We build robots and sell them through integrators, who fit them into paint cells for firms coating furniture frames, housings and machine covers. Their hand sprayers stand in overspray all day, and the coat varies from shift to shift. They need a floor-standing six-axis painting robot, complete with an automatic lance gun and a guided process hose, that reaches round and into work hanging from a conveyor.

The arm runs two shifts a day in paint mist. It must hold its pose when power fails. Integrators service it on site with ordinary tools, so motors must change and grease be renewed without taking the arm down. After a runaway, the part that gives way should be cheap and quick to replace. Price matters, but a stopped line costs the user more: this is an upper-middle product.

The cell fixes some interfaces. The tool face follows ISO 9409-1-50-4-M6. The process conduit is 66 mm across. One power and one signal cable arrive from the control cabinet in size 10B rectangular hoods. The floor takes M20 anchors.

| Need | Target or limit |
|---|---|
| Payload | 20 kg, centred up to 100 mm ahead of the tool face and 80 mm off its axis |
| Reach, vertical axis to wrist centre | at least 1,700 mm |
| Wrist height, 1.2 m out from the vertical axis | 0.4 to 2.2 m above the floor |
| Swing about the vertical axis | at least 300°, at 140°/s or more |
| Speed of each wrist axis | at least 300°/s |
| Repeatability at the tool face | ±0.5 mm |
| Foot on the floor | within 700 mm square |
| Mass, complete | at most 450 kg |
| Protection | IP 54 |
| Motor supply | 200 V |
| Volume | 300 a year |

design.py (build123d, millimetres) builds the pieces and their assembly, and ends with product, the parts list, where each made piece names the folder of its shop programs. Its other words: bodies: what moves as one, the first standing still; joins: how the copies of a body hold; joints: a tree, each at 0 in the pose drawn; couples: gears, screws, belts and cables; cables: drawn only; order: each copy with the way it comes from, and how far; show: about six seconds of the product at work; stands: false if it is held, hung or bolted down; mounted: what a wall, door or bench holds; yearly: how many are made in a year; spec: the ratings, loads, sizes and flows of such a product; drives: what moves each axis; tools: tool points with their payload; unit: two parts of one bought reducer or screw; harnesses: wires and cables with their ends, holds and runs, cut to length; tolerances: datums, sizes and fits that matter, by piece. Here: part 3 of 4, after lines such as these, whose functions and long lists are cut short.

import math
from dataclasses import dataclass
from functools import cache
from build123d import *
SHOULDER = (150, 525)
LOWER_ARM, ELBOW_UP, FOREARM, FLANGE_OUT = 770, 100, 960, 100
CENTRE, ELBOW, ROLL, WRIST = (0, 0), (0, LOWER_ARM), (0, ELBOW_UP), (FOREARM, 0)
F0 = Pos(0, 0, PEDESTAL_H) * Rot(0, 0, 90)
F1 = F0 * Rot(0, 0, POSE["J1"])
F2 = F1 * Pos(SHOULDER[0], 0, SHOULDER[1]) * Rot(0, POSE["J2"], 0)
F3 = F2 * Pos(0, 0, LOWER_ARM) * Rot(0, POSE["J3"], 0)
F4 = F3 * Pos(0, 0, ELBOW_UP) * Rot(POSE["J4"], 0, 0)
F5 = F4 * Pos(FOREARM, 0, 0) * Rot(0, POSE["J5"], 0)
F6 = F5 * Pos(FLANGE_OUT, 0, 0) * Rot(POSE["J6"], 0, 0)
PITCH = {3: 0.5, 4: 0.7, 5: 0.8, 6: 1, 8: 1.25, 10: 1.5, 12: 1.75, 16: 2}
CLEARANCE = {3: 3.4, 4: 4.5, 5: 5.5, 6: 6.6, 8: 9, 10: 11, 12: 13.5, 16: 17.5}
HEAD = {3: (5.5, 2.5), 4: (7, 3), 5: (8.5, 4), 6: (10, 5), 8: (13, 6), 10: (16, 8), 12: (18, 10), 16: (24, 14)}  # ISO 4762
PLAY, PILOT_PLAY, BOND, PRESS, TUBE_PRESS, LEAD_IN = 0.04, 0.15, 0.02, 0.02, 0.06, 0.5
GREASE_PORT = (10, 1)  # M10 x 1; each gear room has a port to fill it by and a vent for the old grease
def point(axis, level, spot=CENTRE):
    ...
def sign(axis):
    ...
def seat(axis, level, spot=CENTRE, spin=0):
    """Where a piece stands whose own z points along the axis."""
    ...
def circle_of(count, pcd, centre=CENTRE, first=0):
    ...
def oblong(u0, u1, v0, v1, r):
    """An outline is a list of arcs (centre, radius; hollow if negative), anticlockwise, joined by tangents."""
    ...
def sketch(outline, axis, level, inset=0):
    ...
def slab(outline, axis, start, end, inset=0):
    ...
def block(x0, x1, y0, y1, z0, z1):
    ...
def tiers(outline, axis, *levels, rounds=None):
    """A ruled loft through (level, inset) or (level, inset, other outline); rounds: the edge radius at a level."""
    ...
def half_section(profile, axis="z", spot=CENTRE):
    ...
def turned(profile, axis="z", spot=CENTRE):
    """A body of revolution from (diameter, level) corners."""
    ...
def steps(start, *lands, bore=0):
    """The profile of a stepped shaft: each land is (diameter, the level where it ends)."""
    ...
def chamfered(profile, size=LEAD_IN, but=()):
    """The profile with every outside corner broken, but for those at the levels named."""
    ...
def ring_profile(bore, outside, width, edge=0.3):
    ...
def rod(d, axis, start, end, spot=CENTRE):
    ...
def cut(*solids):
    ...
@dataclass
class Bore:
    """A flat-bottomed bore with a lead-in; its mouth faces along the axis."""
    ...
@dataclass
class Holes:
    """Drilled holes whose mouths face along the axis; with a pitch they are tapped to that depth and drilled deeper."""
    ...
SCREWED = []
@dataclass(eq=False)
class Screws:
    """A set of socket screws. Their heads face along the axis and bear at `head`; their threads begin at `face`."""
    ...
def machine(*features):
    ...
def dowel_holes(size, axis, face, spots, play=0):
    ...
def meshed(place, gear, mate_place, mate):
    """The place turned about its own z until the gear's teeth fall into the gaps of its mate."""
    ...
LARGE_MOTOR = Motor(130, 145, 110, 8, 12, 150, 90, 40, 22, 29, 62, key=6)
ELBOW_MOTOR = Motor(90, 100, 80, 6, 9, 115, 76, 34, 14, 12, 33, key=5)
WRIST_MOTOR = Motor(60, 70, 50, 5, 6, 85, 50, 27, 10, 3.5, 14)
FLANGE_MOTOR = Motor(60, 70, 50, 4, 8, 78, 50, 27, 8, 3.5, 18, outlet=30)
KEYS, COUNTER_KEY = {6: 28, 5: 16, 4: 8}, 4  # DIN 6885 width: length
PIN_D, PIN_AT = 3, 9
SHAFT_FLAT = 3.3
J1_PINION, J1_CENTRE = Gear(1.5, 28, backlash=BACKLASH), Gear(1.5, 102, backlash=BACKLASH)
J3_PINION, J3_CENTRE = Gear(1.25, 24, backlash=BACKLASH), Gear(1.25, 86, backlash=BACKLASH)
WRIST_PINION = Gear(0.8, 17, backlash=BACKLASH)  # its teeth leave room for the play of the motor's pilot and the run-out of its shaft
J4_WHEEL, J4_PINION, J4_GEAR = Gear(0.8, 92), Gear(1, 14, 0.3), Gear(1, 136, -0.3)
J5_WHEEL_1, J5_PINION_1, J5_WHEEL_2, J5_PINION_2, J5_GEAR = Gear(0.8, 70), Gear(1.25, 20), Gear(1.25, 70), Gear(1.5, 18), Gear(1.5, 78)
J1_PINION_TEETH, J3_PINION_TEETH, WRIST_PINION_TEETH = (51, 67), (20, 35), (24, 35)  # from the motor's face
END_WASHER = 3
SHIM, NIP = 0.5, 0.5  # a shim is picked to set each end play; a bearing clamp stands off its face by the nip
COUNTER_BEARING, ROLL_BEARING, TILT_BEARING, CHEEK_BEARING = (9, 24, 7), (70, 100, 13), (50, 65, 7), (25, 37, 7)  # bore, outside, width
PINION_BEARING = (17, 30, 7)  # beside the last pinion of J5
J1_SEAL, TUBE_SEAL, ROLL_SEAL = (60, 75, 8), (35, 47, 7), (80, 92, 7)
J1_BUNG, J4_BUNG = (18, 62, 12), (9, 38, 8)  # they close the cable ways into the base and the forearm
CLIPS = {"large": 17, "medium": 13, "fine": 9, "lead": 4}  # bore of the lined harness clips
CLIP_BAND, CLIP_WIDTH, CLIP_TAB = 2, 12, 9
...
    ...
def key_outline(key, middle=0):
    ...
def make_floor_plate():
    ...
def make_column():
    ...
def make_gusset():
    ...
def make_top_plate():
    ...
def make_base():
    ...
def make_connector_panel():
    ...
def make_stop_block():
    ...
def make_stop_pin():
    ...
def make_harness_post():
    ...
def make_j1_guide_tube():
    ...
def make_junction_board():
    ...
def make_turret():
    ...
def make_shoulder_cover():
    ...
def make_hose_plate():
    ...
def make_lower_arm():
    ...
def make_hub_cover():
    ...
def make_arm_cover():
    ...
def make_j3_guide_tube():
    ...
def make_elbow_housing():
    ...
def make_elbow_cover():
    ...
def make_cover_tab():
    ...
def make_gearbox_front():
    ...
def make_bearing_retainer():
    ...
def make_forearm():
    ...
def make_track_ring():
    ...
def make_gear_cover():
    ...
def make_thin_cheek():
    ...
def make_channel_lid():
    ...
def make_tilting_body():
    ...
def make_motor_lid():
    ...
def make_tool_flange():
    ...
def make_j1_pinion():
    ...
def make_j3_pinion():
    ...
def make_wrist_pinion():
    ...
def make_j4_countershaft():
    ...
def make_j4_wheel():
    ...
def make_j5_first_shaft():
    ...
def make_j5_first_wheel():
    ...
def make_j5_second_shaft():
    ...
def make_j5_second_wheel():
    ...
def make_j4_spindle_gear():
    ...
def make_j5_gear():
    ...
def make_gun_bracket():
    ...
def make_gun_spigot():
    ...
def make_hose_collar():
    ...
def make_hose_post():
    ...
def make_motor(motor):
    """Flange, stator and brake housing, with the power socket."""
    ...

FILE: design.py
def make_rotor(motor):
    """Shaft, magnet drum and brake disc."""
    journal = motor.shaft_d + 4
    lands = [(journal, 10 - motor.length), (0.65 * motor.side, 14 - motor.length), (journal, 24 - motor.length), (motor.side / 2, -motor.flange - 6), (journal, motor.shoulder), (motor.shaft_d - 0.01, motor.shaft_length)]
    with BuildPart() as rotor:
        revolve(half_section(chamfered(steps(0.5 - motor.length, *lands), 0.3)), Axis.Z)
        if motor.key:
            extrude(sketch(key_outline(motor.key, motor_key_at(motor)), "x", key_floor(motor.shaft_d, motor.key)), motor.key, (1, 0, 0), mode=Mode.SUBTRACT)
            cut(rod(motor.key, "z", motor.shaft_length - 16, motor.shaft_length))
        elif motor is FLANGE_MOTOR:
            cut(block(SHAFT_FLAT, 5, -5, 5, 6, motor.shaft_length))
        else:
            cut(rod(PIN_D, "x", -5, 5, (0, PIN_AT)))
    return rotor.part


def motor_key_at(motor):
    return (motor.shoulder + motor.shaft_length) / 2


def make_encoder(motor):
    with BuildPart() as cap:
        add(rod(motor.cap_d, "z", -motor.length - motor.cap_length, -motor.length))
        fillet(cap.edges().sort_by(Axis.Z)[0], motor.cap_d / 12)
        add(rod(15, "x", 0, motor.signal_socket[0], motor.signal_socket[1:]))
    return cap.part


def ring_groove(bore, axis, face, spot=CENTRE):
    return turned(steps(face, (bore + 2 * O_RING + 0.8, face - sign(axis) * O_RING_GROOVE), bore=bore - 0.8), axis, spot)


def make_o_ring(bore):
    with BuildPart() as ring:
        Torus((bore + O_RING) / 2, O_RING / 2)
    return ring.part


def make_j1_reducer_case():
    with BuildPart() as case:
        revolve(half_section(chamfered(steps(BASE_TOP + 2, (J1_CASE_D - PILOT_PLAY, J1_FACE), bore=J1_CARRIER_D + 0.1), 1)), Axis.Z)
        cut(rod(204.1, "z", 253.95, 282.05))  # pin ring
        cut(ring_groove(J1_O_RING, "z", J1_FACE))
        machine(J1_CASE_SCREWS.tapped())
    return case.part


def make_j1_reducer_carrier():
    with BuildPart() as carrier:
        revolve(half_section(chamfered(steps(DECK_TOP, (J1_CARRIER_D - PILOT_PLAY, 254), (204, 282), (J1_CARRIER_D - PLAY, J1_FACE - 2), bore=J1_HOLLOW))), Axis.Z)
        cut(ring_groove(114, "-z", DECK_TOP), rod(J1_HOLLOW + 10.1, "z", 269.95, 280.05))
        machine(J1_CARRIER_SCREWS.tapped())
    return carrier.part


def make_j1_centre_gear():
    teeth = J1_SEAT - J1_PINION_TEETH[1] + 1, J1_SEAT - J1_PINION_TEETH[0] - 1
    with BuildPart() as gear:
        extrude(J1_CENTRE.sketch(teeth[0]), teeth[1] - teeth[0], (0, 0, 1))
        revolve(half_section(steps(270, (J1_HOLLOW + 10, 280), (J1_HOLLOW - 0.1, teeth[0]))), Axis.Z)
        cut(rod(J1_SEAL[0] + 3, "z", 270, teeth[1]))
    return gear.part


def make_j2_reducer_case():
    with BuildPart() as case:
        add(turned(chamfered(steps(J2_SPIGOT_Y, (J2_SPIGOT - PILOT_PLAY, CASE_FACE), (J2_CASE_D, CASE_END), bore=J2_CARRIER_D + 0.1)), "y", SHOULDER))
        cut(rod(190.1, "y", 92.95, 111.05, SHOULDER))  # pin ring
        cut(ring_groove(188, "-y", CASE_FACE, SHOULDER))
        machine(J2_CASE_SCREWS.clear(), *J2_CASE_SCREWS.sunk(11))
    return case.part


def make_j2_reducer_carrier():
    with BuildPart() as carrier:
        revolve(half_section(chamfered(steps(J2_SPIGOT_Y + 1, (J2_CARRIER_D - PLAY, 93), (190, 111), (J2_CARRIER_D - PILOT_PLAY, CARRIER_FACE), bore=36.1)), "y"), Axis.Y)
        cut(ring_groove(84, "y", CARRIER_FACE))
        machine(J2_CARRIER_SCREWS.tapped(), dowel_holes(DOWEL_10, "y", *CARRIER_DOWELS[0]))
    return carrier.part


def make_j2_input_gear():
    with BuildPart() as gear:
        revolve(half_section(chamfered(steps(LARGE_MOTOR.shoulder, (36, J2_INPUT_END), bore=LARGE_MOTOR.shaft_d))), Axis.Z)
        cut(keyway(LARGE_MOTOR.shaft_d, LARGE_MOTOR.key, 0, J2_INPUT_END))
    return gear.part


def make_j3_reducer_case():
    with BuildPart() as case:
        revolve(half_section(chamfered(steps(WALL_OUT, (J3_SPIGOT - PILOT_PLAY, CASE_FACE), (J3_CASE_D, CASE_END), (J3_BARREL_D, J3_BARREL_END), bore=J3_CARRIER_D + 0.1)), "y"), Axis.Y)
        cut(rod(150.1, "y", 92.95, 111.05))  # pin ring
        cut(ring_groove(150, "-y", CASE_FACE))
        machine(J3_CASE_SCREWS.clear(), *J3_CASE_SCREWS.sunk(9))
    return case.part


def make_j3_reducer_carrier():
    with BuildPart() as carrier:
        add(turned(chamfered(steps(WALL_OUT + 1, (J3_CARRIER_D - PLAY, 93), (150, 111), (J3_CARRIER_D - PILOT_PLAY, J3_CARRIER_FACE), bore=J3_HOLLOW)), "y", ELBOW))
        cut(ring_groove(84, "y", J3_CARRIER_FACE, ELBOW), rod(J3_HOLLOW + 8.1, "y", 101.95, 110.05, ELBOW))
        machine(J3_CARRIER_SCREWS.tapped(), dowel_holes(DOWEL_10, "y", *CARRIER_DOWELS[1]))
    return carrier.part


def make_j3_centre_gear():
    teeth = J3_SEAT + J3_PINION_TEETH[0] + 1, J3_SEAT + J3_PINION_TEETH[1] - 1
    with BuildPart() as gear:
        extrude(J3_CENTRE.sketch(teeth[0]), teeth[1] - teeth[0], (0, 0, 1))
        revolve(half_section(steps(teeth[1], (J3_HOLLOW - 0.1, 102), (J3_HOLLOW + 8, 110))), Axis.Z)
        cut(rod(TUBE_SEAL[0] + 2, "z", teeth[0], 110))
    return gear.part


def make_j6_reducer_case():
    with BuildPart() as case:
        revolve(half_section(chamfered(steps(J6_CASE_START, (J6_SPIGOT - PLAY, TILT_FRONT), (J6_CASE_D, J6_CASE_END), bore=J6_OUTPUT_D + 0.1), 0.3), "x"), Axis.X)
        cut(rod(60.1, "x", 77.95, 83.05))  # crossed-roller race
        machine(J6_CASE_SCREWS.clear())
    return case.part


def make_j6_flexspline():
    cup = J6_CASE_START + 0.5 - FLANGE_OUT
    with BuildPart() as output:
        revolve(half_section(steps(cup, (J6_OUTPUT_D, -22), (60, -17), (J6_OUTPUT_D, -FLANGE_T - 0.5)), "x"), Axis.X)
        machine(Bore(FLANGE_PILOT, "x", -FLANGE_T - 0.5, FLANGE_BACK), Bore(46.1, "-x", cup, -27), FLANGE_SCREWS.tapped())
    return output.part


def make_j6_wave_generator():
    with BuildPart() as generator:
        with BuildSketch(Plane.XY.offset(6)):
            Circle(23)
        extrude(amount=12)
        with BuildSketch():
            Circle((FLANGE_MOTOR.shaft_d + BOND) / 2)
            split(bisect_by=Plane.YZ.offset(SHAFT_FLAT), keep=Keep.BOTTOM)
        extrude(amount=30, mode=Mode.SUBTRACT)
    return generator.part


def make_ring(bore, outside, width):
    with BuildPart() as ring:
        revolve(half_section(ring_profile(bore, outside, width)), Axis.Z)
    return ring.part


def make_flat_ring(bore, outside, thickness):
    with BuildPart() as ring:
        revolve(half_section(steps(0, (outside, thickness), bore=bore)), Axis.Z)
    return ring.part


def ball_row(bore, outside, width, play=0):
    return turned(steps(0.25 * width - play / 2, (bore + 0.7 * (outside - bore) + play, 0.75 * width + play / 2), bore=bore + 1))


def make_inner_ring(bore, outside, width):
    """With the balls and their cage as one band."""
    with BuildPart() as ring:
        add([make_ring(bore, bore + 0.35 * (outside - bore), width), ball_row(bore, outside, width)])
    return ring.part


def make_outer_ring(bore, outside, width):
    with BuildPart() as ring:
        add(make_ring(bore + 0.35 * (outside - bore) + 0.1, outside, width))
        cut(ball_row(bore, outside, width, 0.1))
    return ring.part


def make_lip_seal(shaft, outside, width):
    with BuildPart() as seal:
        revolve(half_section([(shaft + 2, 0), (outside, 0), (outside, width), (outside - 3, width), (outside - 3, 2), (shaft + 5, 2), (shaft + 3, width - 1), (shaft, width - 1), (shaft, width - 2)]), Axis.Z)
    return seal.part


@cache
def make_screw(d, length):
    head_d, socket = HEAD[d]
    with BuildPart() as screw:
        revolve(half_section([(0, -length), (d - 1, -length), (d, 0.5 - length), (d, 0), (head_d, 0), (head_d, 0.9 * d), (head_d - 0.2 * d, d), (0, d)]), Axis.Z)
        with BuildSketch(Plane.XY.offset(d)):
            RegularPolygon(socket / 2, 6, major_radius=False)
        extrude(amount=-0.55 * d, mode=Mode.SUBTRACT)
    return screw.part


def make_socket_piece(profile, flats):
    """A turned piece with a hexagon socket in its top."""
    with BuildPart() as piece:
        revolve(half_section(chamfered(profile)), Axis.Z)
        with BuildSketch(Plane.XY.offset(profile[-1][1])):
            RegularPolygon(flats / 2, 6, major_radius=False)
        extrude(amount=-flats, mode=Mode.SUBTRACT)
    return piece.part

def make_button_screw():
    with BuildPart() as screw:
        with BuildSketch(Plane.XZ):
            with BuildLine():
                Polyline((2, 2.75), (0, 2.75), (0, -RIM_SCREW_LENGTH), (2.5, -RIM_SCREW_LENGTH), (2.5, 0), (4.75, 0), (4.75, 0.4))
                RadiusArc((4.75, 0.4), (2, 2.75), -5.5)
            make_face()
        revolve(axis=Axis.Z)
        with BuildSketch(Plane.XY.offset(1)):
            RegularPolygon(1.5, 6, major_radius=False)
        extrude(amount=2, mode=Mode.SUBTRACT)
    return screw.part


def make_grease_plug():
    return make_socket_piece(steps(-8, (GREASE_PORT[0], 0), (14, 4)), 5)


def make_set_screw():
    return make_socket_piece(steps(-10, (6, 0)), 3)


def make_pin(d, length):
    with BuildPart() as pin:
        revolve(half_section(chamfered(steps(0, (d, length)), d / 10)), Axis.Z)
    return pin.part


def make_key(key):
    with BuildPart() as piece:
        extrude(sketch(key_outline(key), "x", 0), key, (1, 0, 0))
    return piece.part


def make_hexagon(flats, height, stud=None, hole=None):
    """A nut, plug or stand-off; stud and hole are (diameter, length)."""
    with BuildPart() as piece:
        with BuildSketch():
            RegularPolygon(flats / 2, 6, major_radius=False)
        extrude(amount=height)
        if stud:
            add(rod(stud[0], "z", -stud[1], 0))
        if hole:
            cut(rod(hole[0], "z", height - hole[1], height))
    return piece.part


def make_stand_off(length):
    return make_hexagon(10, length, (6, 8), (6, 14))


def make_clip(size):
    reach, rise = clip_reach(size), clip_rise(size)
    with BuildPart() as clip:
        add(block(-6, reach, -CLIP_WIDTH / 2, CLIP_WIDTH / 2, 0, CLIP_BAND))
        add(rod(2 * rise - 0.4, "y", -CLIP_WIDTH / 2, CLIP_WIDTH / 2, (reach, rise + 0.1)))
        cut(rod(CLIPS[size], "y", -CLIP_WIDTH, CLIP_WIDTH, (reach, rise + 0.1)), rod(CLEARANCE[6], "z", 0, CLIP_BAND))
    return clip.part


def make_harness_grommet():
    lip = GROMMET_HOLE + 2 * GROMMET_LIP
    with BuildPart() as grommet:
        revolve(half_section(steps(-GROMMET_WALL - GROMMET_LIP, (lip - 2, -GROMMET_WALL), (GROMMET_HOLE, 0), (lip + 2, GROMMET_LIP))), Axis.Z)
        cut(GROMMET_EYE * rod(CLIPS["medium"], "z", -30, 30))
    return grommet.part


def make_lead_bush():
    with BuildPart() as bush:
        revolve(half_section(LEAD_BUSH), Axis.Z)
    return bush.part


def make_buffer():
    with BuildPart() as buffer:
        revolve(half_section(chamfered(steps(0, (BUFFER_D, BUFFER_H), (HEAD[12][0] + 1, BUFFER_WEB), bore=CLEARANCE[12]), 1)), Axis.Z)
    return buffer.part


def make_core_plug():
    with BuildPart() as plug:
        revolve(half_section([(0, 0), (CORE_HOLE_D + TUBE_PRESS, 0), (CORE_HOLE_D + TUBE_PRESS, 7), (CORE_HOLE_D - 3, 7), (CORE_HOLE_D - 3, 1.5), (0, 1.5)]), Axis.Z)
    return plug.part


def make_socket():
    with BuildPart() as socket:
        extrude(sketch(oblong(-47, 47, -SOCKET_HIGH / 2, SOCKET_HIGH / 2, 3), "z", 0), 5, (0, 0, 1))
        extrude(sketch(oblong(-SOCKET_W / 2, SOCKET_W / 2, -20, 20, 4), "z", 0), SOCKET_OUT, (0, 0, 1))
        extrude(sketch(oblong(-32, 32, -17, 17, 3), "z", -SOCKET_IN), SOCKET_IN + SOCKET_OUT + 12, (0, 0, 1))
        with Locations((0, 0, SOCKET_OUT - 8)):
            Box(SOCKET_W - 6, SOCKET_HIGH + 8, 9)  # locking levers
        with Locations(*SOCKET_HOLES):
            Hole(CLEARANCE[4] / 2)
    return socket.part


def make_hood():
    with BuildPart() as hood:
        add(tiers(oblong(-SOCKET_W / 2, SOCKET_W / 2, -SOCKET_HIGH / 2, SOCKET_HIGH / 2, 7), "z", (0, 0), (14, 0), (15, 1), (HOOD_LENGTH, 2), rounds={HOOD_LENGTH: 4}))
        for x in (-22, 22):
            add(rod(7, "y", -SOCKET_HIGH / 2 - 4, SOCKET_HIGH / 2 + 4, (x, 8)))  # pegs for the levers
        extrude(sketch(oblong(-32, 32, -17, 17, 3), "z", 0), HOOD_LENGTH - 12, (0, 0, 1), mode=Mode.SUBTRACT)
        revolve(half_section(chamfered(steps(HOOD_LENGTH - 4, (26, HOOD_LENGTH + GLAND_LENGTH)), 3)), Axis.Z)  # gland M25
        for lift, height in ((0, 7), (15, 12)):
            with BuildSketch(Plane.XY.offset(HOOD_LENGTH + lift)):
                RegularPolygon(15, 6, major_radius=False)
            extrude(amount=height)
    return hood.part


def battery_flange(start, end):
    corners = [(-42, -50), (42, -50), (50, -42), (50, 42), (42, 50), (-42, 50), (-50, 42), (-50, -42)]
    return slab([(BATTERY[0] + y, BATTERY[1] + z) for y, z in corners], "x", start, end)


def battery_room(inset, start, end):
    (y, z), half = BATTERY, BATTERY_W / 2
    return slab(oblong(y - half, y + half, z - half, z + half, 5), "x", start, end, inset)


def make_battery_box():
    with BuildPart() as box:
        add(battery_flange(PANEL_OUT, PANEL_OUT - 3))
        add(battery_room(0, PANEL_OUT, PANEL_OUT + BATTERY_DEEP))
        for spot in BOARD_SCREWS.spots:
            add(rod(7, "x", PANEL_OUT + BATTERY_DEEP, BOARD_X, spot))
        cut(*(rod(CELL_D + 0.4, "x", PANEL_OUT - 3, CELL_FLOOR, spot) for spot in CELLS))
        machine(BATTERY_SCREWS.clear(), BATTERY_BOX_SCREWS.clear(), BOARD_SCREWS.tapped())
    return box.part


def make_battery_lid():
    with BuildPart() as lid:
        add(battery_flange(PANEL_OUT - 3, PANEL_OUT - BATTERY_LID))
        chamfer(lid.faces().sort_by(Axis.X)[0].edges(), 1.5)
        cut(battery_room(1, PANEL_OUT - 3, CELL_FLOOR - CELL_LENGTH))
        machine(BATTERY_SCREWS.clear(), *BATTERY_SCREWS.sunk(4), *BATTERY_BOX_SCREWS.sunk(4.5))
    return lid.part


def make_eyebolt():
    with BuildPart() as eye:
        revolve(half_section([(0, -HOSE_PLATE_T), (12, -HOSE_PLATE_T), (12, 0), (30, 0), (30, 5), (18, 12), (0, 12)]), Axis.Z)
        with Locations((0, 0, 31)):
            Torus(21, 6, rotation=(90, 0, 0))
    return eye.part


def make_hose_clamp():
    y, z = CLAMP_EYE
    with BuildPart() as clamp:
        add(rod(HOSE_D + 12, "x", -14, 14, CLAMP_EYE))
        revolve(half_section(chamfered(steps(0, (36, 34)), 2)), Axis.Z)
        add(block(-9, 9, y - 52, y + 52, z - 8, z + 8))
        for side in (-45, 45):
            add(rod(10, "z", z, z + 14, (0, y + side)))
        cut(rod(HOSE_D, "x", -20, 20, CLAMP_EYE), rod(10, "z", 0, POST_STUD + 2))
    return clamp.part


def make_hose_grommet():
    with BuildPart() as grommet:
        revolve(half_section(steps(-HOSE_PLATE_T - 4, (HOSE_HOLE_D + 5, -HOSE_PLATE_T), (HOSE_HOLE_D, 0), (HOSE_HOLE_D + 14, 6), bore=HOSE_D)), Axis.Z)
    return grommet.part


def make_spray_gun():
    with BuildPart() as gun:
        add(tiers(oblong(-28, 28, -20, 20, 6), "x", (COLLAR_LENGTH, 0), (100, 0), (104, 3), (150, 3), rounds={150: 2}))
        add(block(118, 140, 20, 42, -12, 12))  # fluid valve
        add(tiers(oblong(-15, 15, -11, 11, 5), "x", (150, 0), (345, 3)))  # lance
        branch = Pos(338, 0, 0) * Rot(-28, 0, 0)  # atomising air
        add(branch * rod(12, "z", -62, 3))
        add(branch * rod(14, "y", -8, 22, (0, -56)))
        revolve(half_section(steps(345, (10, 358), (5, NOZZLE)), "x"), Axis.X)
        for spot in GUN_INLETS:
            add(turned(steps(INLET_END, (11, COLLAR_LENGTH), bore=4), "x", spot))
        machine(GUN_SCREWS.tapped())
    return gun.part


# ================================================================ places
J1_CASE = F1 * seat("-z", J1_SEAT, J1_MOTOR_AT, -90)
J2_CASE = F1 * seat("y", J2_SEAT, SHOULDER, 90)
J3_CASE = F3 * seat("y", J3_SEAT, J3_MOTOR_AT, -90)
J4_CASE = F3 * seat("x", J4_SEAT, J4_MOTOR_AT, 90)
J5_CASE = F4 * seat("y", J5_SEAT, J5_MOTOR_AT, 180)
J6_CASE = F5 * seat("x", J6_SEAT, CENTRE, 180)
J3_SUN = F3 * seat("y", 0)
J4_SHAFT = meshed(F3 * seat("x", J4_COUNTER_FOOT, J4_COUNTER_AT), J4_PINION, F4 * seat("x", 0), J4_GEAR)
J5_SHAFT_2 = meshed(F4 * seat("y", GEAR_FLOOR - COUNTER_BEARING[2], J5_COUNTER_2_AT), J5_PINION_2, F5 * seat("y", 0), J5_GEAR)
J5_SHAFT_1 = meshed(F4 * seat("y", GEAR_FLOOR - COUNTER_BEARING[2], J5_COUNTER_1_AT), J5_PINION_1, J5_SHAFT_2, J5_WHEEL_2)
J1_ROTOR = meshed(J1_CASE, J1_PINION, F1, J1_CENTRE)
J3_ROTOR = meshed(J3_CASE, J3_PINION, J3_SUN, J3_CENTRE)
J4_ROTOR = meshed(J4_CASE, WRIST_PINION, J4_SHAFT, J4_WHEEL)
J5_ROTOR = meshed(J5_CASE, WRIST_PINION, J5_SHAFT_1, J5_WHEEL_1)
COUNTERS = [(J4_SHAFT, J4_COUNTER), (J5_SHAFT_1, J5_COUNTER_1), (J5_SHAFT_2, J5_COUNTER_2)]
*COUNTER_BEARINGS, PINION_BEARING_PLACE = [place * Pos(0, 0, z) for place, counter in COUNTERS for z in (0, counter.length - counter.far_bearing[2])]
*COUNTER_SHIMS, PINION_SHIM_PLACE = [place * Pos(0, 0, counter.length) for place, counter in COUNTERS]
J2_INPUT_END = 63
J1_END_SCREW = Screws("J1 rotor", 6, 20, "z", J1_PINION_TEETH[1] + END_WASHER, LARGE_MOTOR.shaft_length, [CENTRE], J1_ROTOR)
J2_END_SCREW = Screws("J2 rotor", 6, 16, "z", J2_INPUT_END + END_WASHER, LARGE_MOTOR.shaft_length, [CENTRE], J2_CASE)
J3_END_SCREW = Screws("J3 rotor", 5, 16, "z", J3_PINION_TEETH[1] + END_WASHER, ELBOW_MOTOR.shaft_length, [CENTRE], J3_ROTOR)
BOARD = F0 * seat("x", BOARD_X, BATTERY)
POWER_SOCKET, SIGNAL_SOCKET = (F0 * seat("-x", PANEL_OUT, spot) for spot in SOCKETS)
ARM_POST = F2 * seat("y", ARM_BACK + ARM_COVER_T, ARM_POST_AT, -90)
ELBOW_HOSE_POST = F3 * seat("z", POST_SEAT, HOSE_POST_HOLE.spots[0])
WRIST_DOWELS = [(F4, CHEEK_Y, CHEEK_DOWELS), (F4, GEAR_FACE, GEAR_DOWELS), (F5, J5_STUB_END, J5_GEAR_DOWELS)]
GREASE_WAYS = [(F1, J1_PORT), (F2, J2_PORT), (F3, J3_PORT), (F3, J4_PORT), (F4, J5_PORT), (F1, J1_VENT), (F1, J2_VENT), (F3, J3_VENT), (F3, J4_VENT), (F4, J5_VENT)]
O_RING_SUNK = O_RING_GROOVE - O_RING / 2


def under(screws, spin=0, which=0):
    """The place on the face that a screw holds a piece against."""
    return screws.frame * seat(screws.axis, screws.face, screws.spots[which], spin)


def mouth(frame, holes):
    return frame * seat(holes.axis, holes.mouth, holes.spots[0])


def keyed(place, motor):
    return place * Pos(key_floor(motor.shaft_d, motor.key), 0, motor_key_at(motor))


def copies(piece, *places):
    return [place * piece for place in places]


def screws(d, length):
    return [s.frame * seat(s.axis, s.head, spot) * make_screw(d, length) for s in SCREWED if (s.d, s.length) == (d, length) for spot in s.spots]


GROMMETS = [F1 * seat("y", WALL_OUT, TURRET_CABLE_HOLE.spot, TURRET_CABLE_WAY), F2 * seat("y", ARM_BACK, ARM_CABLE_HOLE.spot, 90)]
SCREEN_STUD = F0 * seat("x", PANEL_X, SCREEN_SCREW.spots[0])
DOWELS_10 = [F0 * seat("z", BASE_TOP, spot) for spot in STOP_DOWELS] + [F2 * seat("y", face, *spots) for face, spots in CARRIER_DOWELS]
CLIP_PLACES = {"large": [under(BASE_CLIP, 90), under(TURRET_CLIP)],
               "medium": [under(PLATE_CLIP, -90), under(ARM_OUTER_CLIP), under(ARM_INNER_CLIP), under(ELBOW_CLIP, 180), under(PLATE_CLIP, 0, 1), under(PLUG_CLIPS, -90), under(PLUG_CLIPS, 90, 1)],
               "fine": [under(FOREARM_CLIP, 90)],
               "lead": [under(LEAD_CLIPS, 90), under(LEAD_CLIPS, -90, 1)]}

if __name__ == "__main__":
    assembly = Compound(children=[
        Pos(0, 0, 0) * make_floor_plate(),  # Floor plate-1
        Pos(0, 0, FLOOR_T) * make_column(),  # Column-1
        *copies(make_gusset(), *(Rot(0, 0, 45 + 90 * k) * Pos(COLUMN_CORNER, GUSSET_T / 2, FLOOR_T) * Rot(90, 0, 0) for k in range(4))),  # Gusset
        F0 * make_top_plate(),  # Top plate-1
        F0 * make_base(),  # Base-1
        *copies(make_ring(*WASHER_16), *(F0 * seat("z", s.floor, s.spot) for s in BASE_SEATS)),  # Washer M16
        F0 * make_stop_block(),  # Stop block-1
        *copies(make_pin(*DOWEL_10), *(place * Pos(0, 0, -DOWEL_10[1] / 2) for place in DOWELS_10)),  # Dowel 10x24
        F0 * make_j1_guide_tube(),  # J1 guide tube-1
        F0 * make_connector_panel(),  # Connector panel-1
        POWER_SOCKET * make_socket(),  # Panel socket-1
        POWER_SOCKET * Pos(0, 0, SOCKET_OUT) * make_hood(),  # Plug hood-1
        SIGNAL_SOCKET * make_socket(),  # Signal socket-1
        SIGNAL_SOCKET * Pos(0, 0, SOCKET_OUT) * make_hood(),  # Signal plug hood-1
        mouth(F0, BREATHER) * make_hexagon(17, 24, (12, 8), (6, 32)),  # Breather-1
        F0 * make_battery_box(),  # Battery box-1
        F0 * make_battery_lid(),  # Battery lid-1
        *copies(make_pin(CELL_D, CELL_LENGTH), *(F0 * seat("-x", CELL_FLOOR, spot) for spot in CELLS)),  # Cell
        BOARD * make_junction_board(),  # Junction board-1
        F0 * Pos(*BASE_POST_AT) * make_harness_post(),  # Harness post-1
        F0 * seat("-z", DECK_UNDER, BASE_POST_AT) * make_hexagon(13, 6.8, hole=(8, 6.8)),  # Nut M8-1
        SCREEN_STUD * make_hexagon(7, 3.2, hole=(4, 3.2)),  # Nut M4-1
        F0 * make_j1_reducer_carrier(),  # J1 reducer carrier-1
        F1 * make_j1_reducer_case(),  # J1 reducer case-1
        F1 * make_j1_centre_gear(),  # J1 centre gear-1
        F1 * make_turret(),  # Turret-1
        F1 * Pos(0, 0, GEAR_ROOF + J1_SEAL[2]) * Rot(180, 0, 0) * make_lip_seal(*J1_SEAL),  # J1 seal-1

        F1 * seat("z", TURRET_UNDER, STOP_PIN_SEAT.spot) * make_stop_pin(),  # Stop pin-1
        F1 * seat("-z", J1_SEAT - 1) * make_ring(*J1_BUNG),  # J1 bung-1
        F3 * seat("-x", SPINDLE_END - 1, ROLL) * make_ring(*J4_BUNG),  # J4 bung-1
        *copies(make_harness_grommet(), *GROMMETS),  # Harness grommet
        F1 * make_shoulder_cover(),  # Shoulder cover-1
        *copies(make_button_screw(), *(F1 * place for place in RIM_SCREW_PLACES)),  # Button screw
        F1 * make_hose_plate(),  # Hose plate-1
        mouth(F1, EYEBOLT) * Rot(0, 0, 90) * make_eyebolt(),  # Eyebolt-1
        F1 * seat("z", EYEBOLT.mouth, HOSE_HOLE) * make_hose_grommet(),  # Hose grommet-1
        under(TURRET_CLIP) * Pos(0, 0, -TURRET_POST) * make_stand_off(TURRET_POST),  # Turret stand-off-1
        *copies(make_motor(LARGE_MOTOR), J1_CASE, J2_CASE),  # Large motor
        *copies(make_encoder(LARGE_MOTOR), J1_CASE, J2_CASE),  # Large encoder
        *copies(make_rotor(LARGE_MOTOR), J1_ROTOR, J2_CASE),  # Large rotor
        *copies(make_key(6), keyed(J1_ROTOR, LARGE_MOTOR), keyed(J2_CASE, LARGE_MOTOR)),  # Key 6
        *copies(make_ring(6.4, 32, END_WASHER), J1_ROTOR * Pos(0, 0, J1_PINION_TEETH[1]), J2_CASE * Pos(0, 0, J2_INPUT_END)),  # Large end washer
        J1_ROTOR * make_j1_pinion(),  # J1 pinion-1
        J2_CASE * make_j2_input_gear(),  # J2 input gear-1
        F1 * make_j2_reducer_case(),  # J2 reducer case-1
        F2 * make_j2_reducer_carrier(),  # J2 reducer carrier-1
        *copies(make_o_ring(114), F0 * Pos(0, 0, DECK_TOP + O_RING_SUNK), J1_CASE * Pos(0, 0, -O_RING_SUNK), J2_CASE * Pos(0, 0, -O_RING_SUNK)),  # O-ring 114
        *copies(make_o_ring(84), *(F2 * seat("y", face - O_RING_SUNK, spot) for face, spot in ((CARRIER_FACE, CENTRE), (J3_CARRIER_FACE, ELBOW))), J3_CASE * Pos(0, 0, -O_RING_SUNK)),  # O-ring 84
        F1 * Pos(0, 0, J1_FACE - O_RING_SUNK) * make_o_ring(J1_O_RING),  # O-ring 212-1
        F1 * seat("y", CASE_FACE + O_RING_SUNK, SHOULDER) * make_o_ring(188),  # O-ring 188-1
        F3 * seat("y", CASE_FACE + O_RING_SUNK) * make_o_ring(150),  # O-ring 150-1
        *copies(make_o_ring(WRIST_MOTOR.o_ring), *(place * Pos(0, 0, -O_RING_SUNK) for place in (J4_CASE, J5_CASE))),  # O-ring 52
        *copies(make_ring(*WASHER_12), *(F2 * seat("y", s.floor, s.spot) for s in J2_WASHER_SEATS)),  # Washer M12
        *copies(make_ring(*WASHER_10), *(F2 * seat("y", s.floor, s.spot) for s in J3_WASHER_SEATS)),  # Washer M10
        F2 * make_lower_arm(),  # Lower arm-1
        F2 * make_hub_cover(),  # Hub cover-1
        F2 * make_arm_cover(),  # Arm cover-1
        *copies(make_core_plug(), *(F2 * seat("y", ARM_WEB + 3, spot) for spot in CORE_HOLES)),  # Core plug
        *copies(make_buffer(), under(ARM_BUFFER_SCREW), under(ELBOW_BUFFER_SCREWS), under(ELBOW_BUFFER_SCREWS, 0, 1)),  # Buffer
        F2 * seat("y", 0, ELBOW) * make_j3_guide_tube(),  # J3 guide tube-1
        F2 * make_j3_reducer_carrier(),  # J3 reducer carrier-1
        F3 * make_j3_reducer_case(),  # J3 reducer case-1
        J3_SUN * make_j3_centre_gear(),  # J3 centre gear-1
        F3 * make_elbow_housing(),  # Elbow housing-1
        F3 * make_elbow_cover(),  # Elbow cover-1
        F3 * make_cover_tab(),  # Cover tab-1
        under(ELBOW_CLIP) * Pos(0, 0, -ELBOW_POST) * make_stand_off(ELBOW_POST),  # Elbow stand-off-1
        *copies(make_lip_seal(*TUBE_SEAL), F3 * seat("y", J3_GEAR_FLOOR - TUBE_SEAL[2]), F3 * seat("x", CHAMBER_FLOOR - TUBE_SEAL[2], ROLL)),  # Tube seal
        J3_CASE * make_motor(ELBOW_MOTOR),  # Elbow motor-1
        J3_CASE * make_encoder(ELBOW_MOTOR),  # Elbow encoder-1
        J3_ROTOR * make_rotor(ELBOW_MOTOR),  # Elbow rotor-1
        keyed(J3_ROTOR, ELBOW_MOTOR) * make_key(5),  # Key 5-1
        J3_ROTOR * make_j3_pinion(),  # J3 pinion-1
        J3_ROTOR * Pos(0, 0, J3_PINION_TEETH[1]) * make_ring(5.3, 22, END_WASHER),  # Small end washer-1
        *copies(make_motor(WRIST_MOTOR), J4_CASE, J5_CASE),  # Wrist motor
        *copies(make_encoder(WRIST_MOTOR), J4_CASE, J5_CASE),  # Wrist encoder
        *copies(make_rotor(WRIST_MOTOR), J4_ROTOR, J5_ROTOR),  # Wrist rotor
        *copies(make_wrist_pinion(), J4_ROTOR, J5_ROTOR),  # Wrist pinion
        *copies(make_ring(1.7, PIN_D + TUBE_PRESS, WRIST_PINION_HUB), *(place * seat("x", -WRIST_PINION_HUB / 2, (0, PIN_AT)) for place in (J4_ROTOR, J5_ROTOR))),  # Cross pin
        J4_SHAFT * make_j4_countershaft(),  # J4 countershaft-1
        J4_SHAFT * Pos(0, 0, J4_COUNTER.wheel_at) * make_j4_wheel(),  # J4 wheel-1
        J5_SHAFT_1 * make_j5_first_shaft(),  # J5 first shaft-1
        J5_SHAFT_1 * Pos(0, 0, J5_COUNTER_1.wheel_at) * make_j5_first_wheel(),  # J5 first wheel-1
        J5_SHAFT_2 * make_j5_second_shaft(),  # J5 second shaft-1
        J5_SHAFT_2 * Pos(0, 0, J5_COUNTER_2.wheel_at) * make_j5_second_wheel(),  # J5 second wheel-1
        *copies(make_key(COUNTER_KEY), *(place * Pos(key_floor(counter.seat_d, COUNTER_KEY), 0, counter.key_at) for place, counter in COUNTERS)),  # Key 4
        *copies(make_inner_ring(*COUNTER_BEARING), *COUNTER_BEARINGS),  # Shaft bearing inner
        *copies(make_outer_ring(*COUNTER_BEARING), *COUNTER_BEARINGS),  # Shaft bearing outer
        *copies(make_flat_ring(19, COUNTER_BEARING[1] - 0.2, SHIM), *COUNTER_SHIMS),  # Shaft shim
        PINION_BEARING_PLACE * make_inner_ring(*PINION_BEARING),  # Pinion bearing inner-1
        PINION_BEARING_PLACE * make_outer_ring(*PINION_BEARING),  # Pinion bearing outer-1
        PINION_SHIM_PLACE * make_flat_ring(25, PINION_BEARING[1] - 0.2, SHIM),  # Pinion shim-1
        F4 * seat("y", CHEEK_SEAT, WRIST) * make_flat_ring(32, CHEEK_BEARING[1] - 0.2, SHIM),  # Cheek shim-1
        F3 * make_gearbox_front(),  # Gearbox front-1
        *copies(make_pin(*DOWEL_6), *(F3 * seat("x", GEARBOX_FACE - DOWEL_6[1] / 2, spot) for spot in FRONT_DOWELS)),  # Dowel 6x16
        F3 * make_bearing_retainer(),  # Bearing retainer-1
        *copies(make_flat_ring(*SEAL_WASHER), *(F3 * seat("x", s.floor, s.spot) for s in RETAINER_SEATS)),  # Seal washer
        F3 * seat("x", GEARBOX_FACE, ROLL) * make_outer_ring(*ROLL_BEARING),  # Roll bearing outer-1
        F4 * seat("x", GEARBOX_FACE) * make_inner_ring(*ROLL_BEARING),  # Roll bearing inner-1
        F3 * seat("-x", FRONT_FACE + 0.5, ROLL) * make_lip_seal(*ROLL_SEAL),  # Roll seal-1
        F4 * make_j4_spindle_gear(),  # J4 spindle gear-1
        F4 * make_forearm(),  # Forearm-1
        F4 * seat("-x", TUBE_START) * make_track_ring(),  # Track ring-1
        F4 * make_gear_cover(),  # Gear cover-1
        F4 * seat("-y", J5_STOP_SEAT.floor, J5_STOP_SEAT.spot) * make_pin(*J5_STOP_PIN),  # Dowel 10x18-1
        F4 * make_thin_cheek(),  # Thin cheek-1
        F4 * make_channel_lid(),  # Channel lid-1
        *copies(make_pin(*DOWEL_4), *(frame * seat("y", y - DOWEL_4[1] / 2, spot) for frame, y, spots in WRIST_DOWELS for spot in spots)),  # Dowel 4x12
        F4 * seat("y", FORK_Y, WRIST) * make_outer_ring(*TILT_BEARING),  # Tilt bearing outer-1
        F5 * seat("y", FORK_Y) * make_inner_ring(*TILT_BEARING),  # Tilt bearing inner-1
        F4 * seat("y", TRUNNION_END, WRIST) * make_outer_ring(*CHEEK_BEARING),  # Cheek bearing outer-1
        F5 * seat("y", TRUNNION_END) * make_inner_ring(*CHEEK_BEARING),  # Cheek bearing inner-1
        F5 * make_j5_gear(),  # J5 gear-1
        F5 * make_tilting_body(),  # Tilting body-1
        F5 * seat("y", TRUNNION_END) * make_lead_bush(),  # Lead bush-1
        F5 * make_motor_lid(),  # Motor lid-1
        J6_CASE * make_motor(FLANGE_MOTOR),  # Flange motor-1
        J6_CASE * make_encoder(FLANGE_MOTOR),  # Flange encoder-1
        J6_CASE * make_rotor(FLANGE_MOTOR),  # Flange rotor-1
        J6_CASE * make_j6_wave_generator(),  # J6 wave generator-1
        F5 * make_j6_reducer_case(),  # J6 reducer case-1
        F6 * make_j6_flexspline(),  # J6 flexspline-1
        F6 * make_tool_flange(),  # Tool flange-1
        F6 * seat("-x", BRACKET_T, TOOL_DOWEL) * make_pin(*TOOL_DOWEL_SIZE),  # Dowel 6x12-1
        F6 * make_gun_bracket(),  # Gun bracket-1
        F6 * make_gun_spigot(),  # Gun spigot-1
        F6 * GUN * make_hose_collar(),  # Hose collar-1
        F6 * GUN * make_spray_gun(),  # Spray gun-1
        *copies(make_set_screw(), *(mouth(F6 * GUN, hole) for hole in HOSE_GRIPS)),  # Set screw
        *copies(make_hose_post(), ARM_POST, ELBOW_HOSE_POST),  # Hose post
        *copies(make_hose_clamp(), ARM_POST * Pos(0, 0, POST_LENGTH), ELBOW_HOSE_POST * Pos(0, 0, POST_LENGTH)),  # Hose clamp
        F2 * seat("-y", ARM_BACK, ARM_POST_AT) * make_hexagon(16, 8.4, hole=(10, 8.4)),  # Nut M10-1
        *copies(make_grease_plug(), *(mouth(frame, port) for frame, port in GREASE_WAYS)),  # Grease plug
        *copies(make_clip("large"), *CLIP_PLACES["large"]),  # Large clip
        *copies(make_clip("medium"), *CLIP_PLACES["medium"]),  # Medium clip
        *copies(make_clip("fine"), *CLIP_PLACES["fine"]),  # Fine clip
        *copies(make_clip("lead"), *CLIP_PLACES["lead"]),  # Lead clip
        *screws(3, 8),  # Screw M3x8
        *screws(4, 8),  # Screw M4x8
        *screws(4, 10),  # Screw M4x10
        *screws(4, 12),  # Screw M4x12
        *screws(4, 16),  # Screw M4x16
        *screws(4, 20),  # Screw M4x20
        *screws(4, 30),  # Screw M4x30
        *screws(5, 10),  # Screw M5x10
        *screws(5, 12),  # Screw M5x12
        *screws(5, 14),  # Screw M5x14
        *screws(5, 16),  # Screw M5x16
        *screws(5, 25),  # Screw M5x25
        *screws(5, 50),  # Screw M5x50
        *screws(6, 10),  # Screw M6x10
        *screws(6, 12),  # Screw M6x12
        *screws(6, 16),  # Screw M6x16
        *screws(6, 20),  # Screw M6x20
        *screws(6, 25),  # Screw M6x25
        *screws(6, 30),  # Screw M6x30
        *screws(6, 40),  # Screw M6x40
        *screws(8, 16),  # Screw M8x16
        *screws(8, 25),  # Screw M8x25
        *screws(8, 35),  # Screw M8x35
        *screws(8, 40),  # Screw M8x40
        *screws(10, 25),  # Screw M10x25
        *screws(10, 30),  # Screw M10x30
        *screws(10, 40),  # Screw M10x40
        *screws(10, 55),  # Screw M10x55
        *screws(12, 30),  # Screw M12x30
        *screws(12, 40),  # Screw M12x40
        *screws(12, 45),  # Screw M12x45
        *screws(16, 40),  # Screw M16x40
    ])

# ================================================================ the product
YELLOW, BLUE, BLACK, RED, GREY = "#f0dc14 paint", "#0a2a96 paint", "black paint", "#b81c1c plastic", "#8f96a6 paint"
# The foundry delivers the links in temper T6, before they are machined
CAST_ALLOY, GEAR_STEEL, SHEET_ALLOY, PLATE_ALLOY, MILD_STEEL = "aluminium A356", "case-hardening steel 16MnCr5", "aluminium 5052-H32", "aluminium 6061-T6", "mild steel S235"


def made(material, finish, *names):
    return {name: {"folder": name.lower().replace(" ", "_"), "material": material, "finish": finish} for name in names}


def bought(name, finish, grams, *threads, material="steel"):
    return {"bought": name, "finish": finish, "material": material, "grams": grams, "threads": [t for group in threads for t in group]}


def thread(male, d, start, end, pitch=None):
    return [{"male": male, "d": d, "pitch": pitch or PITCH[d], "from": [0, 0, start], "to": [0, 0, end]}]


def threads(*tapped):
    return [{"male": False, "d": h.d, "pitch": h.pitch, "from": list(point(h.axis, h.mouth, spot)), "to": list(point(h.axis, h.mouth - sign(h.axis) * h.depth, spot))} for h in tapped for spot in h.spots]


def servo(prefix, motor, rating, brake, grams, *tapped):
    name = f"AC servo motor 200 V {rating}, IP 65, with brake of {brake} N m, absolute encoder and shaft seal; shaft end and flange to order"
    shaft = [thread(False, motor.key, motor.shaft_length, motor.shaft_length - 16)] if motor.key else []
    return {f"{prefix} motor": bought(name, BLACK, round(0.74 * grams), threads(*tapped)), f"{prefix} rotor": bought(name, "steel", round(0.22 * grams), *shaft),
            f"{prefix} encoder": bought(name, RED, round(0.04 * grams), material="PBT-GF30")}


def bearing(prefix, name, grams):
    return {f"{prefix} bearing inner": bought(name, "steel", 0.4 * grams), f"{prefix} bearing outer": bought(name, "steel", 0.6 * grams)}


def at(frame, *spot):
    return list((frame * Pos(*spot)).position)


def way(frame, axis):
    return list((frame * Pos(point(axis, sign(axis)))).position - frame.position)


def several(name, *numbers):
    return [f"{name}-{k}" for k in numbers]


def put(frame, axis, travel, *names):
    return {"put": list(names), "from": way(frame, axis), "travel": travel}


def fasten(*sets, reach=15):
    return [put(s.frame, s.axis, s.length + reach, *s.names) for s in sets]


def beside_forearm(axis, *names):
    return {"put": list(names), "path": [[40 * c for c in way(F3, "x")], [400 * c for c in way(F3, axis)]]}


def group(name, first, *more):
    return {"group": name, "steps": [{"put": first}, *more]}


def unit(prefix, number):
    return [f"{prefix} {part}-{number}" for part in ("motor", "rotor", "encoder")]


def wrist_drive(number, place):
    return group(f"wrist drive {number}", unit("Wrist", number), put(place, "z", 30, f"O-ring 52-{number}", f"Wrist pinion-{number}"), put(place, "x", 45, f"Cross pin-{number}"))


def countershaft(number, place, shaft, wheel, wheel_from, *bearings):
    ends = [put(place, "-z" if k % 2 else "z", 12, f"Shaft bearing inner-{k}", f"Shaft bearing outer-{k}") for k in bearings]
    return group(f"countershaft {number}", [shaft], put(place, "x", 20, f"Key 4-{number}"), put(place, wheel_from, 35, wheel), *ends)


J1_UNIT, J2_UNIT = "hollow cycloidal reducer size 100C, 36.75:1, 980 N m, with main bearings and centre gear", "cycloidal reducer size 110E, 244 x 67, 111:1, 1078 N m, with main bearings and input gear"
J3_UNIT = "hollow cycloidal reducer 190 x 65, 32.54:1, 412 N m, with main bearings and centre gear; case to order"
J6_UNIT = "high-torque cup strain wave reducer size 17, 80 x 37, 50:1, 21 N m, with crossed-roller bearing"
CONNECTOR = "heavy-duty connector set size 10B with locking levers and gland"
POWER_CONNECTOR = f"{CONNECTOR}, modular frame with earth contact: two CD modules, each 3 contacts 830 V 40 A and 4 contacts 830 V 10 A, and one EE module, 8 contacts 400 V 16 A"
SIGNAL_CONNECTOR = f"{CONNECTOR}, 42 contacts 250 V 10 A and earth contact"
STAND_OFFS = {"Turret": TURRET_POST, "Elbow": ELBOW_POST}
PIECES = {
    **made(MILD_STEEL, BLUE, "Floor plate", "Column", "Gusset", "Top plate"),
    **made("cast iron", YELLOW, "Base", "Turret"),
    **made(CAST_ALLOY, YELLOW, "Lower arm", "Elbow housing", "Forearm", "Thin cheek", "Tilting body", "Shoulder cover", "Elbow cover"),
    **made(MILD_STEEL, YELLOW, "Connector panel", "Stop block", "Cover tab"),
    **made(SHEET_ALLOY, YELLOW, "Hub cover", "Arm cover", "Channel lid", "Motor lid"),
    **made(PLATE_ALLOY, YELLOW, "Gearbox front", "Gear cover"),
    **made(PLATE_ALLOY, BLACK, "Hose plate"),
    **made("structural steel S355", "zinc steel", "Gun bracket"),
    **made(PLATE_ALLOY, "aluminium", "Hose collar"),
    **made(GEAR_STEEL, "steel", "J1 pinion", "J3 pinion", "Wrist pinion", "J4 countershaft", "J4 wheel", "J4 spindle gear", "J5 first shaft", "J5 first wheel", "J5 second shaft", "J5 second wheel", "J5 gear"),
    **made("steel C45", "blackened steel", "Bearing retainer", "Tool flange", "Harness post", "J1 guide tube", "J3 guide tube", "Track ring", "Gun spigot"),
    **made("alloy steel 42CrMo4", "blackened steel", "Stop pin"),
    **made("alloy steel 42CrMo4", "zinc steel", "Hose post"),
    **made("FR4", "green plastic", "Junction board"),
    **servo("Large", LARGE_MOTOR, "2.5 kW, 11 N m", 16, 10500),
    **servo("Elbow", ELBOW_MOTOR, "1.2 kW, 4.2 N m", 4.5, 4800),
    **servo("Wrist", WRIST_MOTOR, "400 W, 1.27 N m", 1.3, 1600),
    **servo("Flange", FLANGE_MOTOR, "200 W, 0.64 N m", 0.6, 1300, Holes(4, "z", 0, FLANGE_MOTOR.flange, circle_of(4, FLANGE_MOTOR.pcd, first=45), PITCH[4])),
    "J1 reducer case": bought(J1_UNIT, "blackened steel", 9500, threads(J1_CASE_SCREWS.tapped())),
    "J1 reducer carrier": bought(J1_UNIT, "blackened steel", 10000, threads(J1_CARRIER_SCREWS.tapped())),
    "J1 centre gear": bought(J1_UNIT, "steel", 2000),
    "J2 reducer case": bought(J2_UNIT, "blackened steel", 4800),
    "J2 reducer carrier": bought(J2_UNIT, "steel", 11400, threads(J2_CARRIER_SCREWS.tapped())),
    "J2 input gear": bought(J2_UNIT, "steel", 160),
    "J3 reducer case": bought(J3_UNIT, "blackened steel", 3000),
    "J3 reducer carrier": bought(J3_UNIT, "steel", 4800, threads(J3_CARRIER_SCREWS.tapped())),
    "J3 centre gear": bought(J3_UNIT, "steel", 1000),
    "J6 reducer case": bought(J6_UNIT, "blackened steel", 260),
    "J6 flexspline": bought(J6_UNIT, "steel", 310, threads(FLANGE_SCREWS.tapped())),
    "J6 wave generator": bought(J6_UNIT, "steel", 110),
    **bearing("Shaft", "ball bearing 609, 9 x 24 x 7", 14),
    **bearing("Pinion", "ball bearing 61903, 17 x 30 x 7", 18),
    **bearing("Roll", "crossed-roller bearing RB7013, 70 x 100 x 13", 350),
    **bearing("Tilt", "sealed ball bearing 61810-2RS, 50 x 65 x 7", 52),
    **bearing("Cheek", "sealed ball bearing 61805-2RS, 25 x 37 x 7", 22),
    **{f"{name} seal": bought("shaft lip seal {} x {} x {}".format(*size), "black rubber", 15, material="rubber FKM") for name, size in (("J1", J1_SEAL), ("Tube", TUBE_SEAL), ("Roll", ROLL_SEAL))},
    **{f"O-ring {bore}": {"bought": f"ORING {bore}x{O_RING}"} for bore in (J1_O_RING, 188, 150, 114, 84, 52)},
    **{f"Key {key}": bought(f"parallel key DIN 6885 A {key} x {key} x {length}", "steel", round(key * key * length * 0.0075, 1)) for key, length in KEYS.items()},

    **{f"Screw {s.size}": {"bought": f"ISO4762 {s.size}", "finish": "blackened steel"} for s in SCREWED},
    **{f"Dowel {d}x{length}": {"bought": f"ISO2338 {d}x{length}"} for d, length in (DOWEL_10, DOWEL_6, DOWEL_4, J5_STOP_PIN, TOOL_DOWEL_SIZE)},
    **{f"{size.title()} clip": bought(f"lined cable clip DIN 3016, {d} mm", "black rubber", round(0.6 * d)) for size, d in CLIPS.items()},
    **{f"{name} stand-off": bought(f"hexagon stand-off M6 x {length:g}, male and female", "zinc steel", round(0.65 * length), thread(True, 6, 0, -8), thread(False, 6, length, length - 14)) for name, length in STAND_OFFS.items()},
    "Cross pin": bought(f"coiled roll pin ISO 8750, {PIN_D} x {WRIST_PINION_HUB}", "blackened steel", 0.5),
    "Washer M16": {"bought": "ISO7089 M16"},
    "Washer M12": {"bought": "ISO7089 M12"},
    "Washer M10": {"bought": "ISO7089 M10"},
    "Button screw": {"bought": f"ISO7380 M5x{RIM_SCREW_LENGTH}", "finish": "zinc steel"},
    "Set screw": {"bought": "ISO4026 M6x10"},
    "Seal washer": bought("sealing ring DIN 7603 A, 6 x 10 x 1", "copper", 0.4, material="copper"),
    "Shaft shim": bought("bearing shim 19 x 23.8 x 0.5", "steel", 0.6),
    "Pinion shim": bought("bearing shim 25 x 29.8 x 0.5", "steel", 0.8),
    "Cheek shim": bought("bearing shim 32 x 36.8 x 0.5", "steel", 1),
    **{f"Nut M{d}": {"bought": f"ISO4032 M{d}"} for d in (4, 8, 10)},
    "Large end washer": bought("shaft end washer 6.4 x 32 x 3", "steel", 18),
    "Small end washer": bought("shaft end washer 5.3 x 22 x 3", "steel", 8),
    "Grease plug": bought("screw plug DIN 908 M10 x 1 with captive sealing ring", "blackened steel", 8, thread(True, 10, 0, -8, 1)),
    "Buffer": bought("stop buffer 44 x 24, urethane on a steel core", "zinc steel", 120),
    "Harness grommet": bought("split grommet 13, slanted, for a 44 hole", "black rubber", 25, material="rubber EPDM"),
    "J1 bung": bought("split cable bung {} x {} x {}".format(*J1_BUNG), "black rubber", 36, material="rubber EPDM"),
    "J4 bung": bought("split cable bung {} x {} x {}".format(*J4_BUNG), "black rubber", 9, material="rubber EPDM"),
    "Lead bush": bought("flanged plastic bush 16 x 18 x 21", "black plastic", 2, material="POM"),
    "Core plug": bought("closing cap DIN 443, 44", "zinc steel", 26),
    "Panel socket": bought(POWER_CONNECTOR, GREY, 210, material="aluminium"),
    "Plug hood": bought(POWER_CONNECTOR, GREY, 310, material="aluminium"),
    "Signal socket": bought(SIGNAL_CONNECTOR, GREY, 210, material="aluminium"),
    "Signal plug hood": bought(SIGNAL_CONNECTOR, GREY, 310, material="aluminium"),
    "Breather": bought("breather M12 x 1", "chrome", 30, thread(True, 12, 0, -8, 1), material="brass"),
    "Battery box": bought("panel battery box for four D cells, 6 V", "black plastic", 110, threads(BOARD_SCREWS.tapped()), material="ABS"),
    "Battery lid": bought("lid of the panel battery box, with contact springs", "black plastic", 60, material="ABS"),
    "Cell": bought("alkaline cell LR20 1.5 V", "zinc steel", 140),
    "Eyebolt": bought("eyebolt DIN 580 M12", "zinc steel", 180, thread(True, 12, 0, -HOSE_PLATE_T)),
    "Hose grommet": bought("grommet 66 for an 80 hole", "black rubber", 55, material="rubber EPDM"),
    "Hose clamp": bought("conduit clamp 66 with M10 boss", "stainless steel", 260, thread(False, 10, 0, POST_STUD + 2)),
    "Spray gun": bought("automatic air spray gun with 200 mm lance and three hose fittings, 6 bar", "stainless steel", 1100, threads(GUN_SCREWS.tapped()), material="stainless steel"),
}
PIECES[f"Screw {J5_GEAR_SCREWS.size}"]["bought"] += " 12.9"
PIECES[f"Screw {FLANGE_SCREWS.size}"]["bought"] += " 12.9 with thread lock"
PIECES["Hose post"]["threads"] = thread(True, 10, POST_THREADS[0], -POST_STUD) + thread(True, 10, POST_THREADS[1], POST_LENGTH + POST_STUD)
PIECES["Harness post"]["threads"] = thread(True, 8, *BASE_POST_THREAD)
PIECES["Base"]["threads"] = threads(BASE_POST_HOLE)
PIECES["Elbow housing"]["threads"] = threads(HOSE_POST_HOLE)

SEAL_WASHERS, J2_WASHERS, J5_DOWELS = several("Seal washer", *range(1, 7)), several("Washer M12", *range(1, 10)), several("Dowel 4x12", 5, 6, 7)
J3_WASHERS, BUTTON_SCREWS = several("Washer M10", *range(1, 9)), several("Button screw", 1, 2, 3)
BASE_DOWELS, ARM_DOWELS = several("Dowel 10x24", 1, 2), several("Dowel 10x24", 3, 4)
BODIES = {
    "base": ["Base-1"],
    "turret": ["Turret-1", "J1 reducer case-1", "J1 seal-1", "Stop pin-1", "Shoulder cover-1", "Hose plate-1", "Eyebolt-1", "Hose grommet-1", "Turret stand-off-1", "J2 reducer case-1", "O-ring 188-1",
               *several("Grease plug", 1, 6, 7), "O-ring 212-1", "J1 bung-1", "Harness grommet-1", *BUTTON_SCREWS,
               "Large clip-2", *several("Medium clip", 1, 5), *several("Large motor", 1, 2), *several("Large encoder", 1, 2), *several("O-ring 114", 2, 3)],
    "lower arm": ["Lower arm-1", "J2 reducer carrier-1", "J3 reducer carrier-1", "Hub cover-1", "Arm cover-1", "Buffer-1", "J3 guide tube-1", "Hose post-1", "Hose clamp-1", "Nut M10-1", "Grease plug-2",
                  *several("Core plug", 1, 2), *several("O-ring 84", 1, 2), "Medium clip-2", "Medium clip-3", "Harness grommet-2", *ARM_DOWELS, *J2_WASHERS, *J3_WASHERS],
    "elbow": ["Elbow housing-1", "J3 reducer case-1", "Elbow cover-1", "Cover tab-1", "Elbow stand-off-1", "Buffer-2", "Buffer-3", "Elbow motor-1", "Elbow encoder-1", "O-ring 84-3", "Wrist motor-1", "Wrist encoder-1",
              "Gearbox front-1", "Bearing retainer-1", "Roll bearing outer-1", "Roll seal-1", "Hose post-2", "Hose clamp-2", "Medium clip-4", "J4 bung-1",
              *several("Tube seal", 1, 2), *several("Shaft bearing outer", 1, 2), *several("Dowel 6x16", 1, 2), *several("Grease plug", 3, 4, 8, 9),
              "O-ring 150-1", "O-ring 52-1", "Shaft shim-1", *SEAL_WASHERS],
    "forearm": ["Forearm-1", "J4 spindle gear-1", "Roll bearing inner-1", "Gear cover-1", "Thin cheek-1", "Channel lid-1", "Wrist motor-2", "Wrist encoder-2", "Tilt bearing outer-1", "Cheek bearing outer-1",
                *several("Grease plug", 5, 10), "O-ring 52-2", "Cheek shim-1", "Shaft shim-2", "Pinion shim-1", "Track ring-1", "Dowel 10x18-1", *several("Medium clip", 6, 7),
                "Fine clip-1", *several("Lead clip", 1, 2), *several("Shaft bearing outer", 3, 4, 5), "Pinion bearing outer-1", *several("Dowel 4x12", 1, 2, 3, 4)],
    "wrist": ["Tilting body-1", "J5 gear-1", *J5_DOWELS, "Tilt bearing inner-1", "Cheek bearing inner-1", "Motor lid-1", "Flange motor-1", "Flange encoder-1", "J6 reducer case-1", "Lead bush-1"],
    "flange": ["Tool flange-1", "J6 flexspline-1", "Dowel 6x12-1", "Gun bracket-1", "Gun spigot-1", "Hose collar-1", "Spray gun-1", *several("Set screw", 1, 2)],
    "J1 centre gear": ["J1 centre gear-1"],
    "J1 rotor": ["Large rotor-1", "J1 pinion-1", "Key 6-1", "Large end washer-1"],
    "J2 rotor": ["Large rotor-2", "J2 input gear-1", "Key 6-2", "Large end washer-2"],
    "J3 centre gear": ["J3 centre gear-1"],
    "J3 rotor": ["Elbow rotor-1", "J3 pinion-1", "Key 5-1", "Small end washer-1"],
    "J4 countershaft": ["J4 countershaft-1", "J4 wheel-1", "Key 4-1", *several("Shaft bearing inner", 1, 2)],
    "J4 rotor": ["Wrist rotor-1", "Wrist pinion-1", "Cross pin-1"],
    "J5 first shaft": ["J5 first shaft-1", "J5 first wheel-1", "Key 4-2", *several("Shaft bearing inner", 3, 4)],
    "J5 second shaft": ["J5 second shaft-1", "J5 second wheel-1", "Key 4-3", "Shaft bearing inner-5", "Pinion bearing inner-1"],
    "J5 rotor": ["Wrist rotor-2", "Wrist pinion-2", "Cross pin-2"],
    "J6 rotor": ["Flange rotor-1", "J6 wave generator-1"],
}
AXES = [("J1", "base", "turret", "z"), ("J2", "turret", "lower arm", "y"), ("J3", "lower arm", "elbow", "y"), ("J4", "elbow", "forearm", "x"), ("J5", "forearm", "wrist", "y"), ("J6", "wrist", "flange", "x")]
SHAFTS = [("J1 centre gear", "turret", F1 * Pos(0, 0, J1_FACE)), ("J1 rotor", "turret", J1_CASE), ("J2 rotor", "turret", J2_CASE), ("J3 centre gear", "elbow", J3_SUN * Pos(0, 0, CASE_FACE)),
          ("J3 rotor", "elbow", J3_CASE), ("J4 countershaft", "elbow", J4_SHAFT), ("J4 rotor", "elbow", J4_CASE), ("J5 second shaft", "forearm", J5_SHAFT_2),
          ("J5 first shaft", "forearm", J5_SHAFT_1), ("J5 rotor", "forearm", J5_CASE), ("J6 rotor", "wrist", J6_CASE)]
GUSSETS = several("Gusset", 1, 2, 3, 4)
# Seals, bungs, dowels and ground journals are drawn at their nominal sizes: they grip by their tolerances (m6, k5), and the core plugs by more than is drawn
# Of the shaft bearings, inner rings 2 and 3 and outer ring 4 are a push fit, as are the pinion bearing on its journal and the cheek bearing on its trunnion,
# so that gearboxes and motor bay open by hand.
PRESSED = [
    ("J1 guide tube-1", "Base-1"), ("J3 guide tube-1", "Lower arm-1"), ("J1 seal-1", "Turret-1"), ("Dowel 6x12-1", "Tool flange-1"),
    ("Stop pin-1", "Turret-1"), ("J1 bung-1", "Turret-1"), ("J4 bung-1", "Elbow housing-1"), ("Track ring-1", "Forearm-1"), ("Dowel 10x18-1", "Gear cover-1"), ("Gun spigot-1", "Gun bracket-1"),
    *((copy, "Base-1") for copy in BASE_DOWELS),
    *((copy, "Lower arm-1") for copy in several("Core plug", 1, 2) + ARM_DOWELS),
    *((copy, "Elbow housing-1") for copy in ("Tube seal-1", "Tube seal-2", "Shaft bearing outer-1", "Dowel 6x16-1", "Dowel 6x16-2")),
    *((copy, "Gearbox front-1") for copy in ("Shaft bearing outer-2", "Roll seal-1")),
    *((copy, "Forearm-1") for copy in ("Tilt bearing outer-1", *several("Shaft bearing outer", 3, 5), *several("Dowel 4x12", 1, 2, 3, 4))),
    ("Cheek bearing outer-1", "Thin cheek-1"), ("Pinion bearing outer-1", "Gear cover-1"), ("Lead bush-1", "Tilting body-1"), ("Tilt bearing inner-1", "J5 gear-1"),
    *((copy, "J4 countershaft-1") for copy in ("J4 wheel-1", "Shaft bearing inner-1")),
    *((copy, "J5 first shaft-1") for copy in ("J5 first wheel-1", "Shaft bearing inner-4")),
    *((copy, "J5 second shaft-1") for copy in ("J5 second wheel-1", "Shaft bearing inner-5")),
    ("Cross pin-1", "Wrist pinion-1"), ("Cross pin-2", "Wrist pinion-2"),
]

# Screws, posts and stand-offs go in with medium thread locker. Gear room faces without an O-ring get flange sealant, and each room is then filled with grease.
ORDER = [
    {"put": ["Floor plate-1"]}, put(F0, "z", 30, "Column-1"), put(F0, "z", COLUMN_H + 10, *GUSSETS), put(F0, "z", 30, "Top plate-1"),
    group("harness post", ["Harness post-1"], put(F0, "z", 30, "Nut M8-1")),
    group("base", ["Base-1"], put(F0, "z", 30, "J1 guide tube-1"), put(F0, "z", 140, "O-ring 114-1"), put(F0, "z", 140, "J1 reducer carrier-1", "J1 reducer case-1", "J1 centre gear-1"),
          put(F0, "z", 30, *BASE_DOWELS), put(F0, "z", 110, "Stop block-1"), *fasten(J1_CARRIER_SCREWS, STOP_SCREWS), put(F0, "-z", 230, "@harness post")),
    put(F0, "z", 30, "@base"), put(F0, "z", 30, *several("Washer M16", 1, 2, 3, 4)), *fasten(BASE_SCREWS),
    group("turret", ["Turret-1"], put(F1, "-z", 60, "J1 seal-1"), put(F1, "-z", 40, "Stop pin-1"), put(F1, "-y", 250, "Grease plug-1", "Grease plug-7"), put(F1, "z", 350, "Grease plug-6"),
          put(F1, "-y", 250, "Turret stand-off-1")),
    put(F1, "z", 60, "O-ring 212-1"), put(F1, "z", 80, "@turret"), *fasten(J1_CASE_SCREWS),
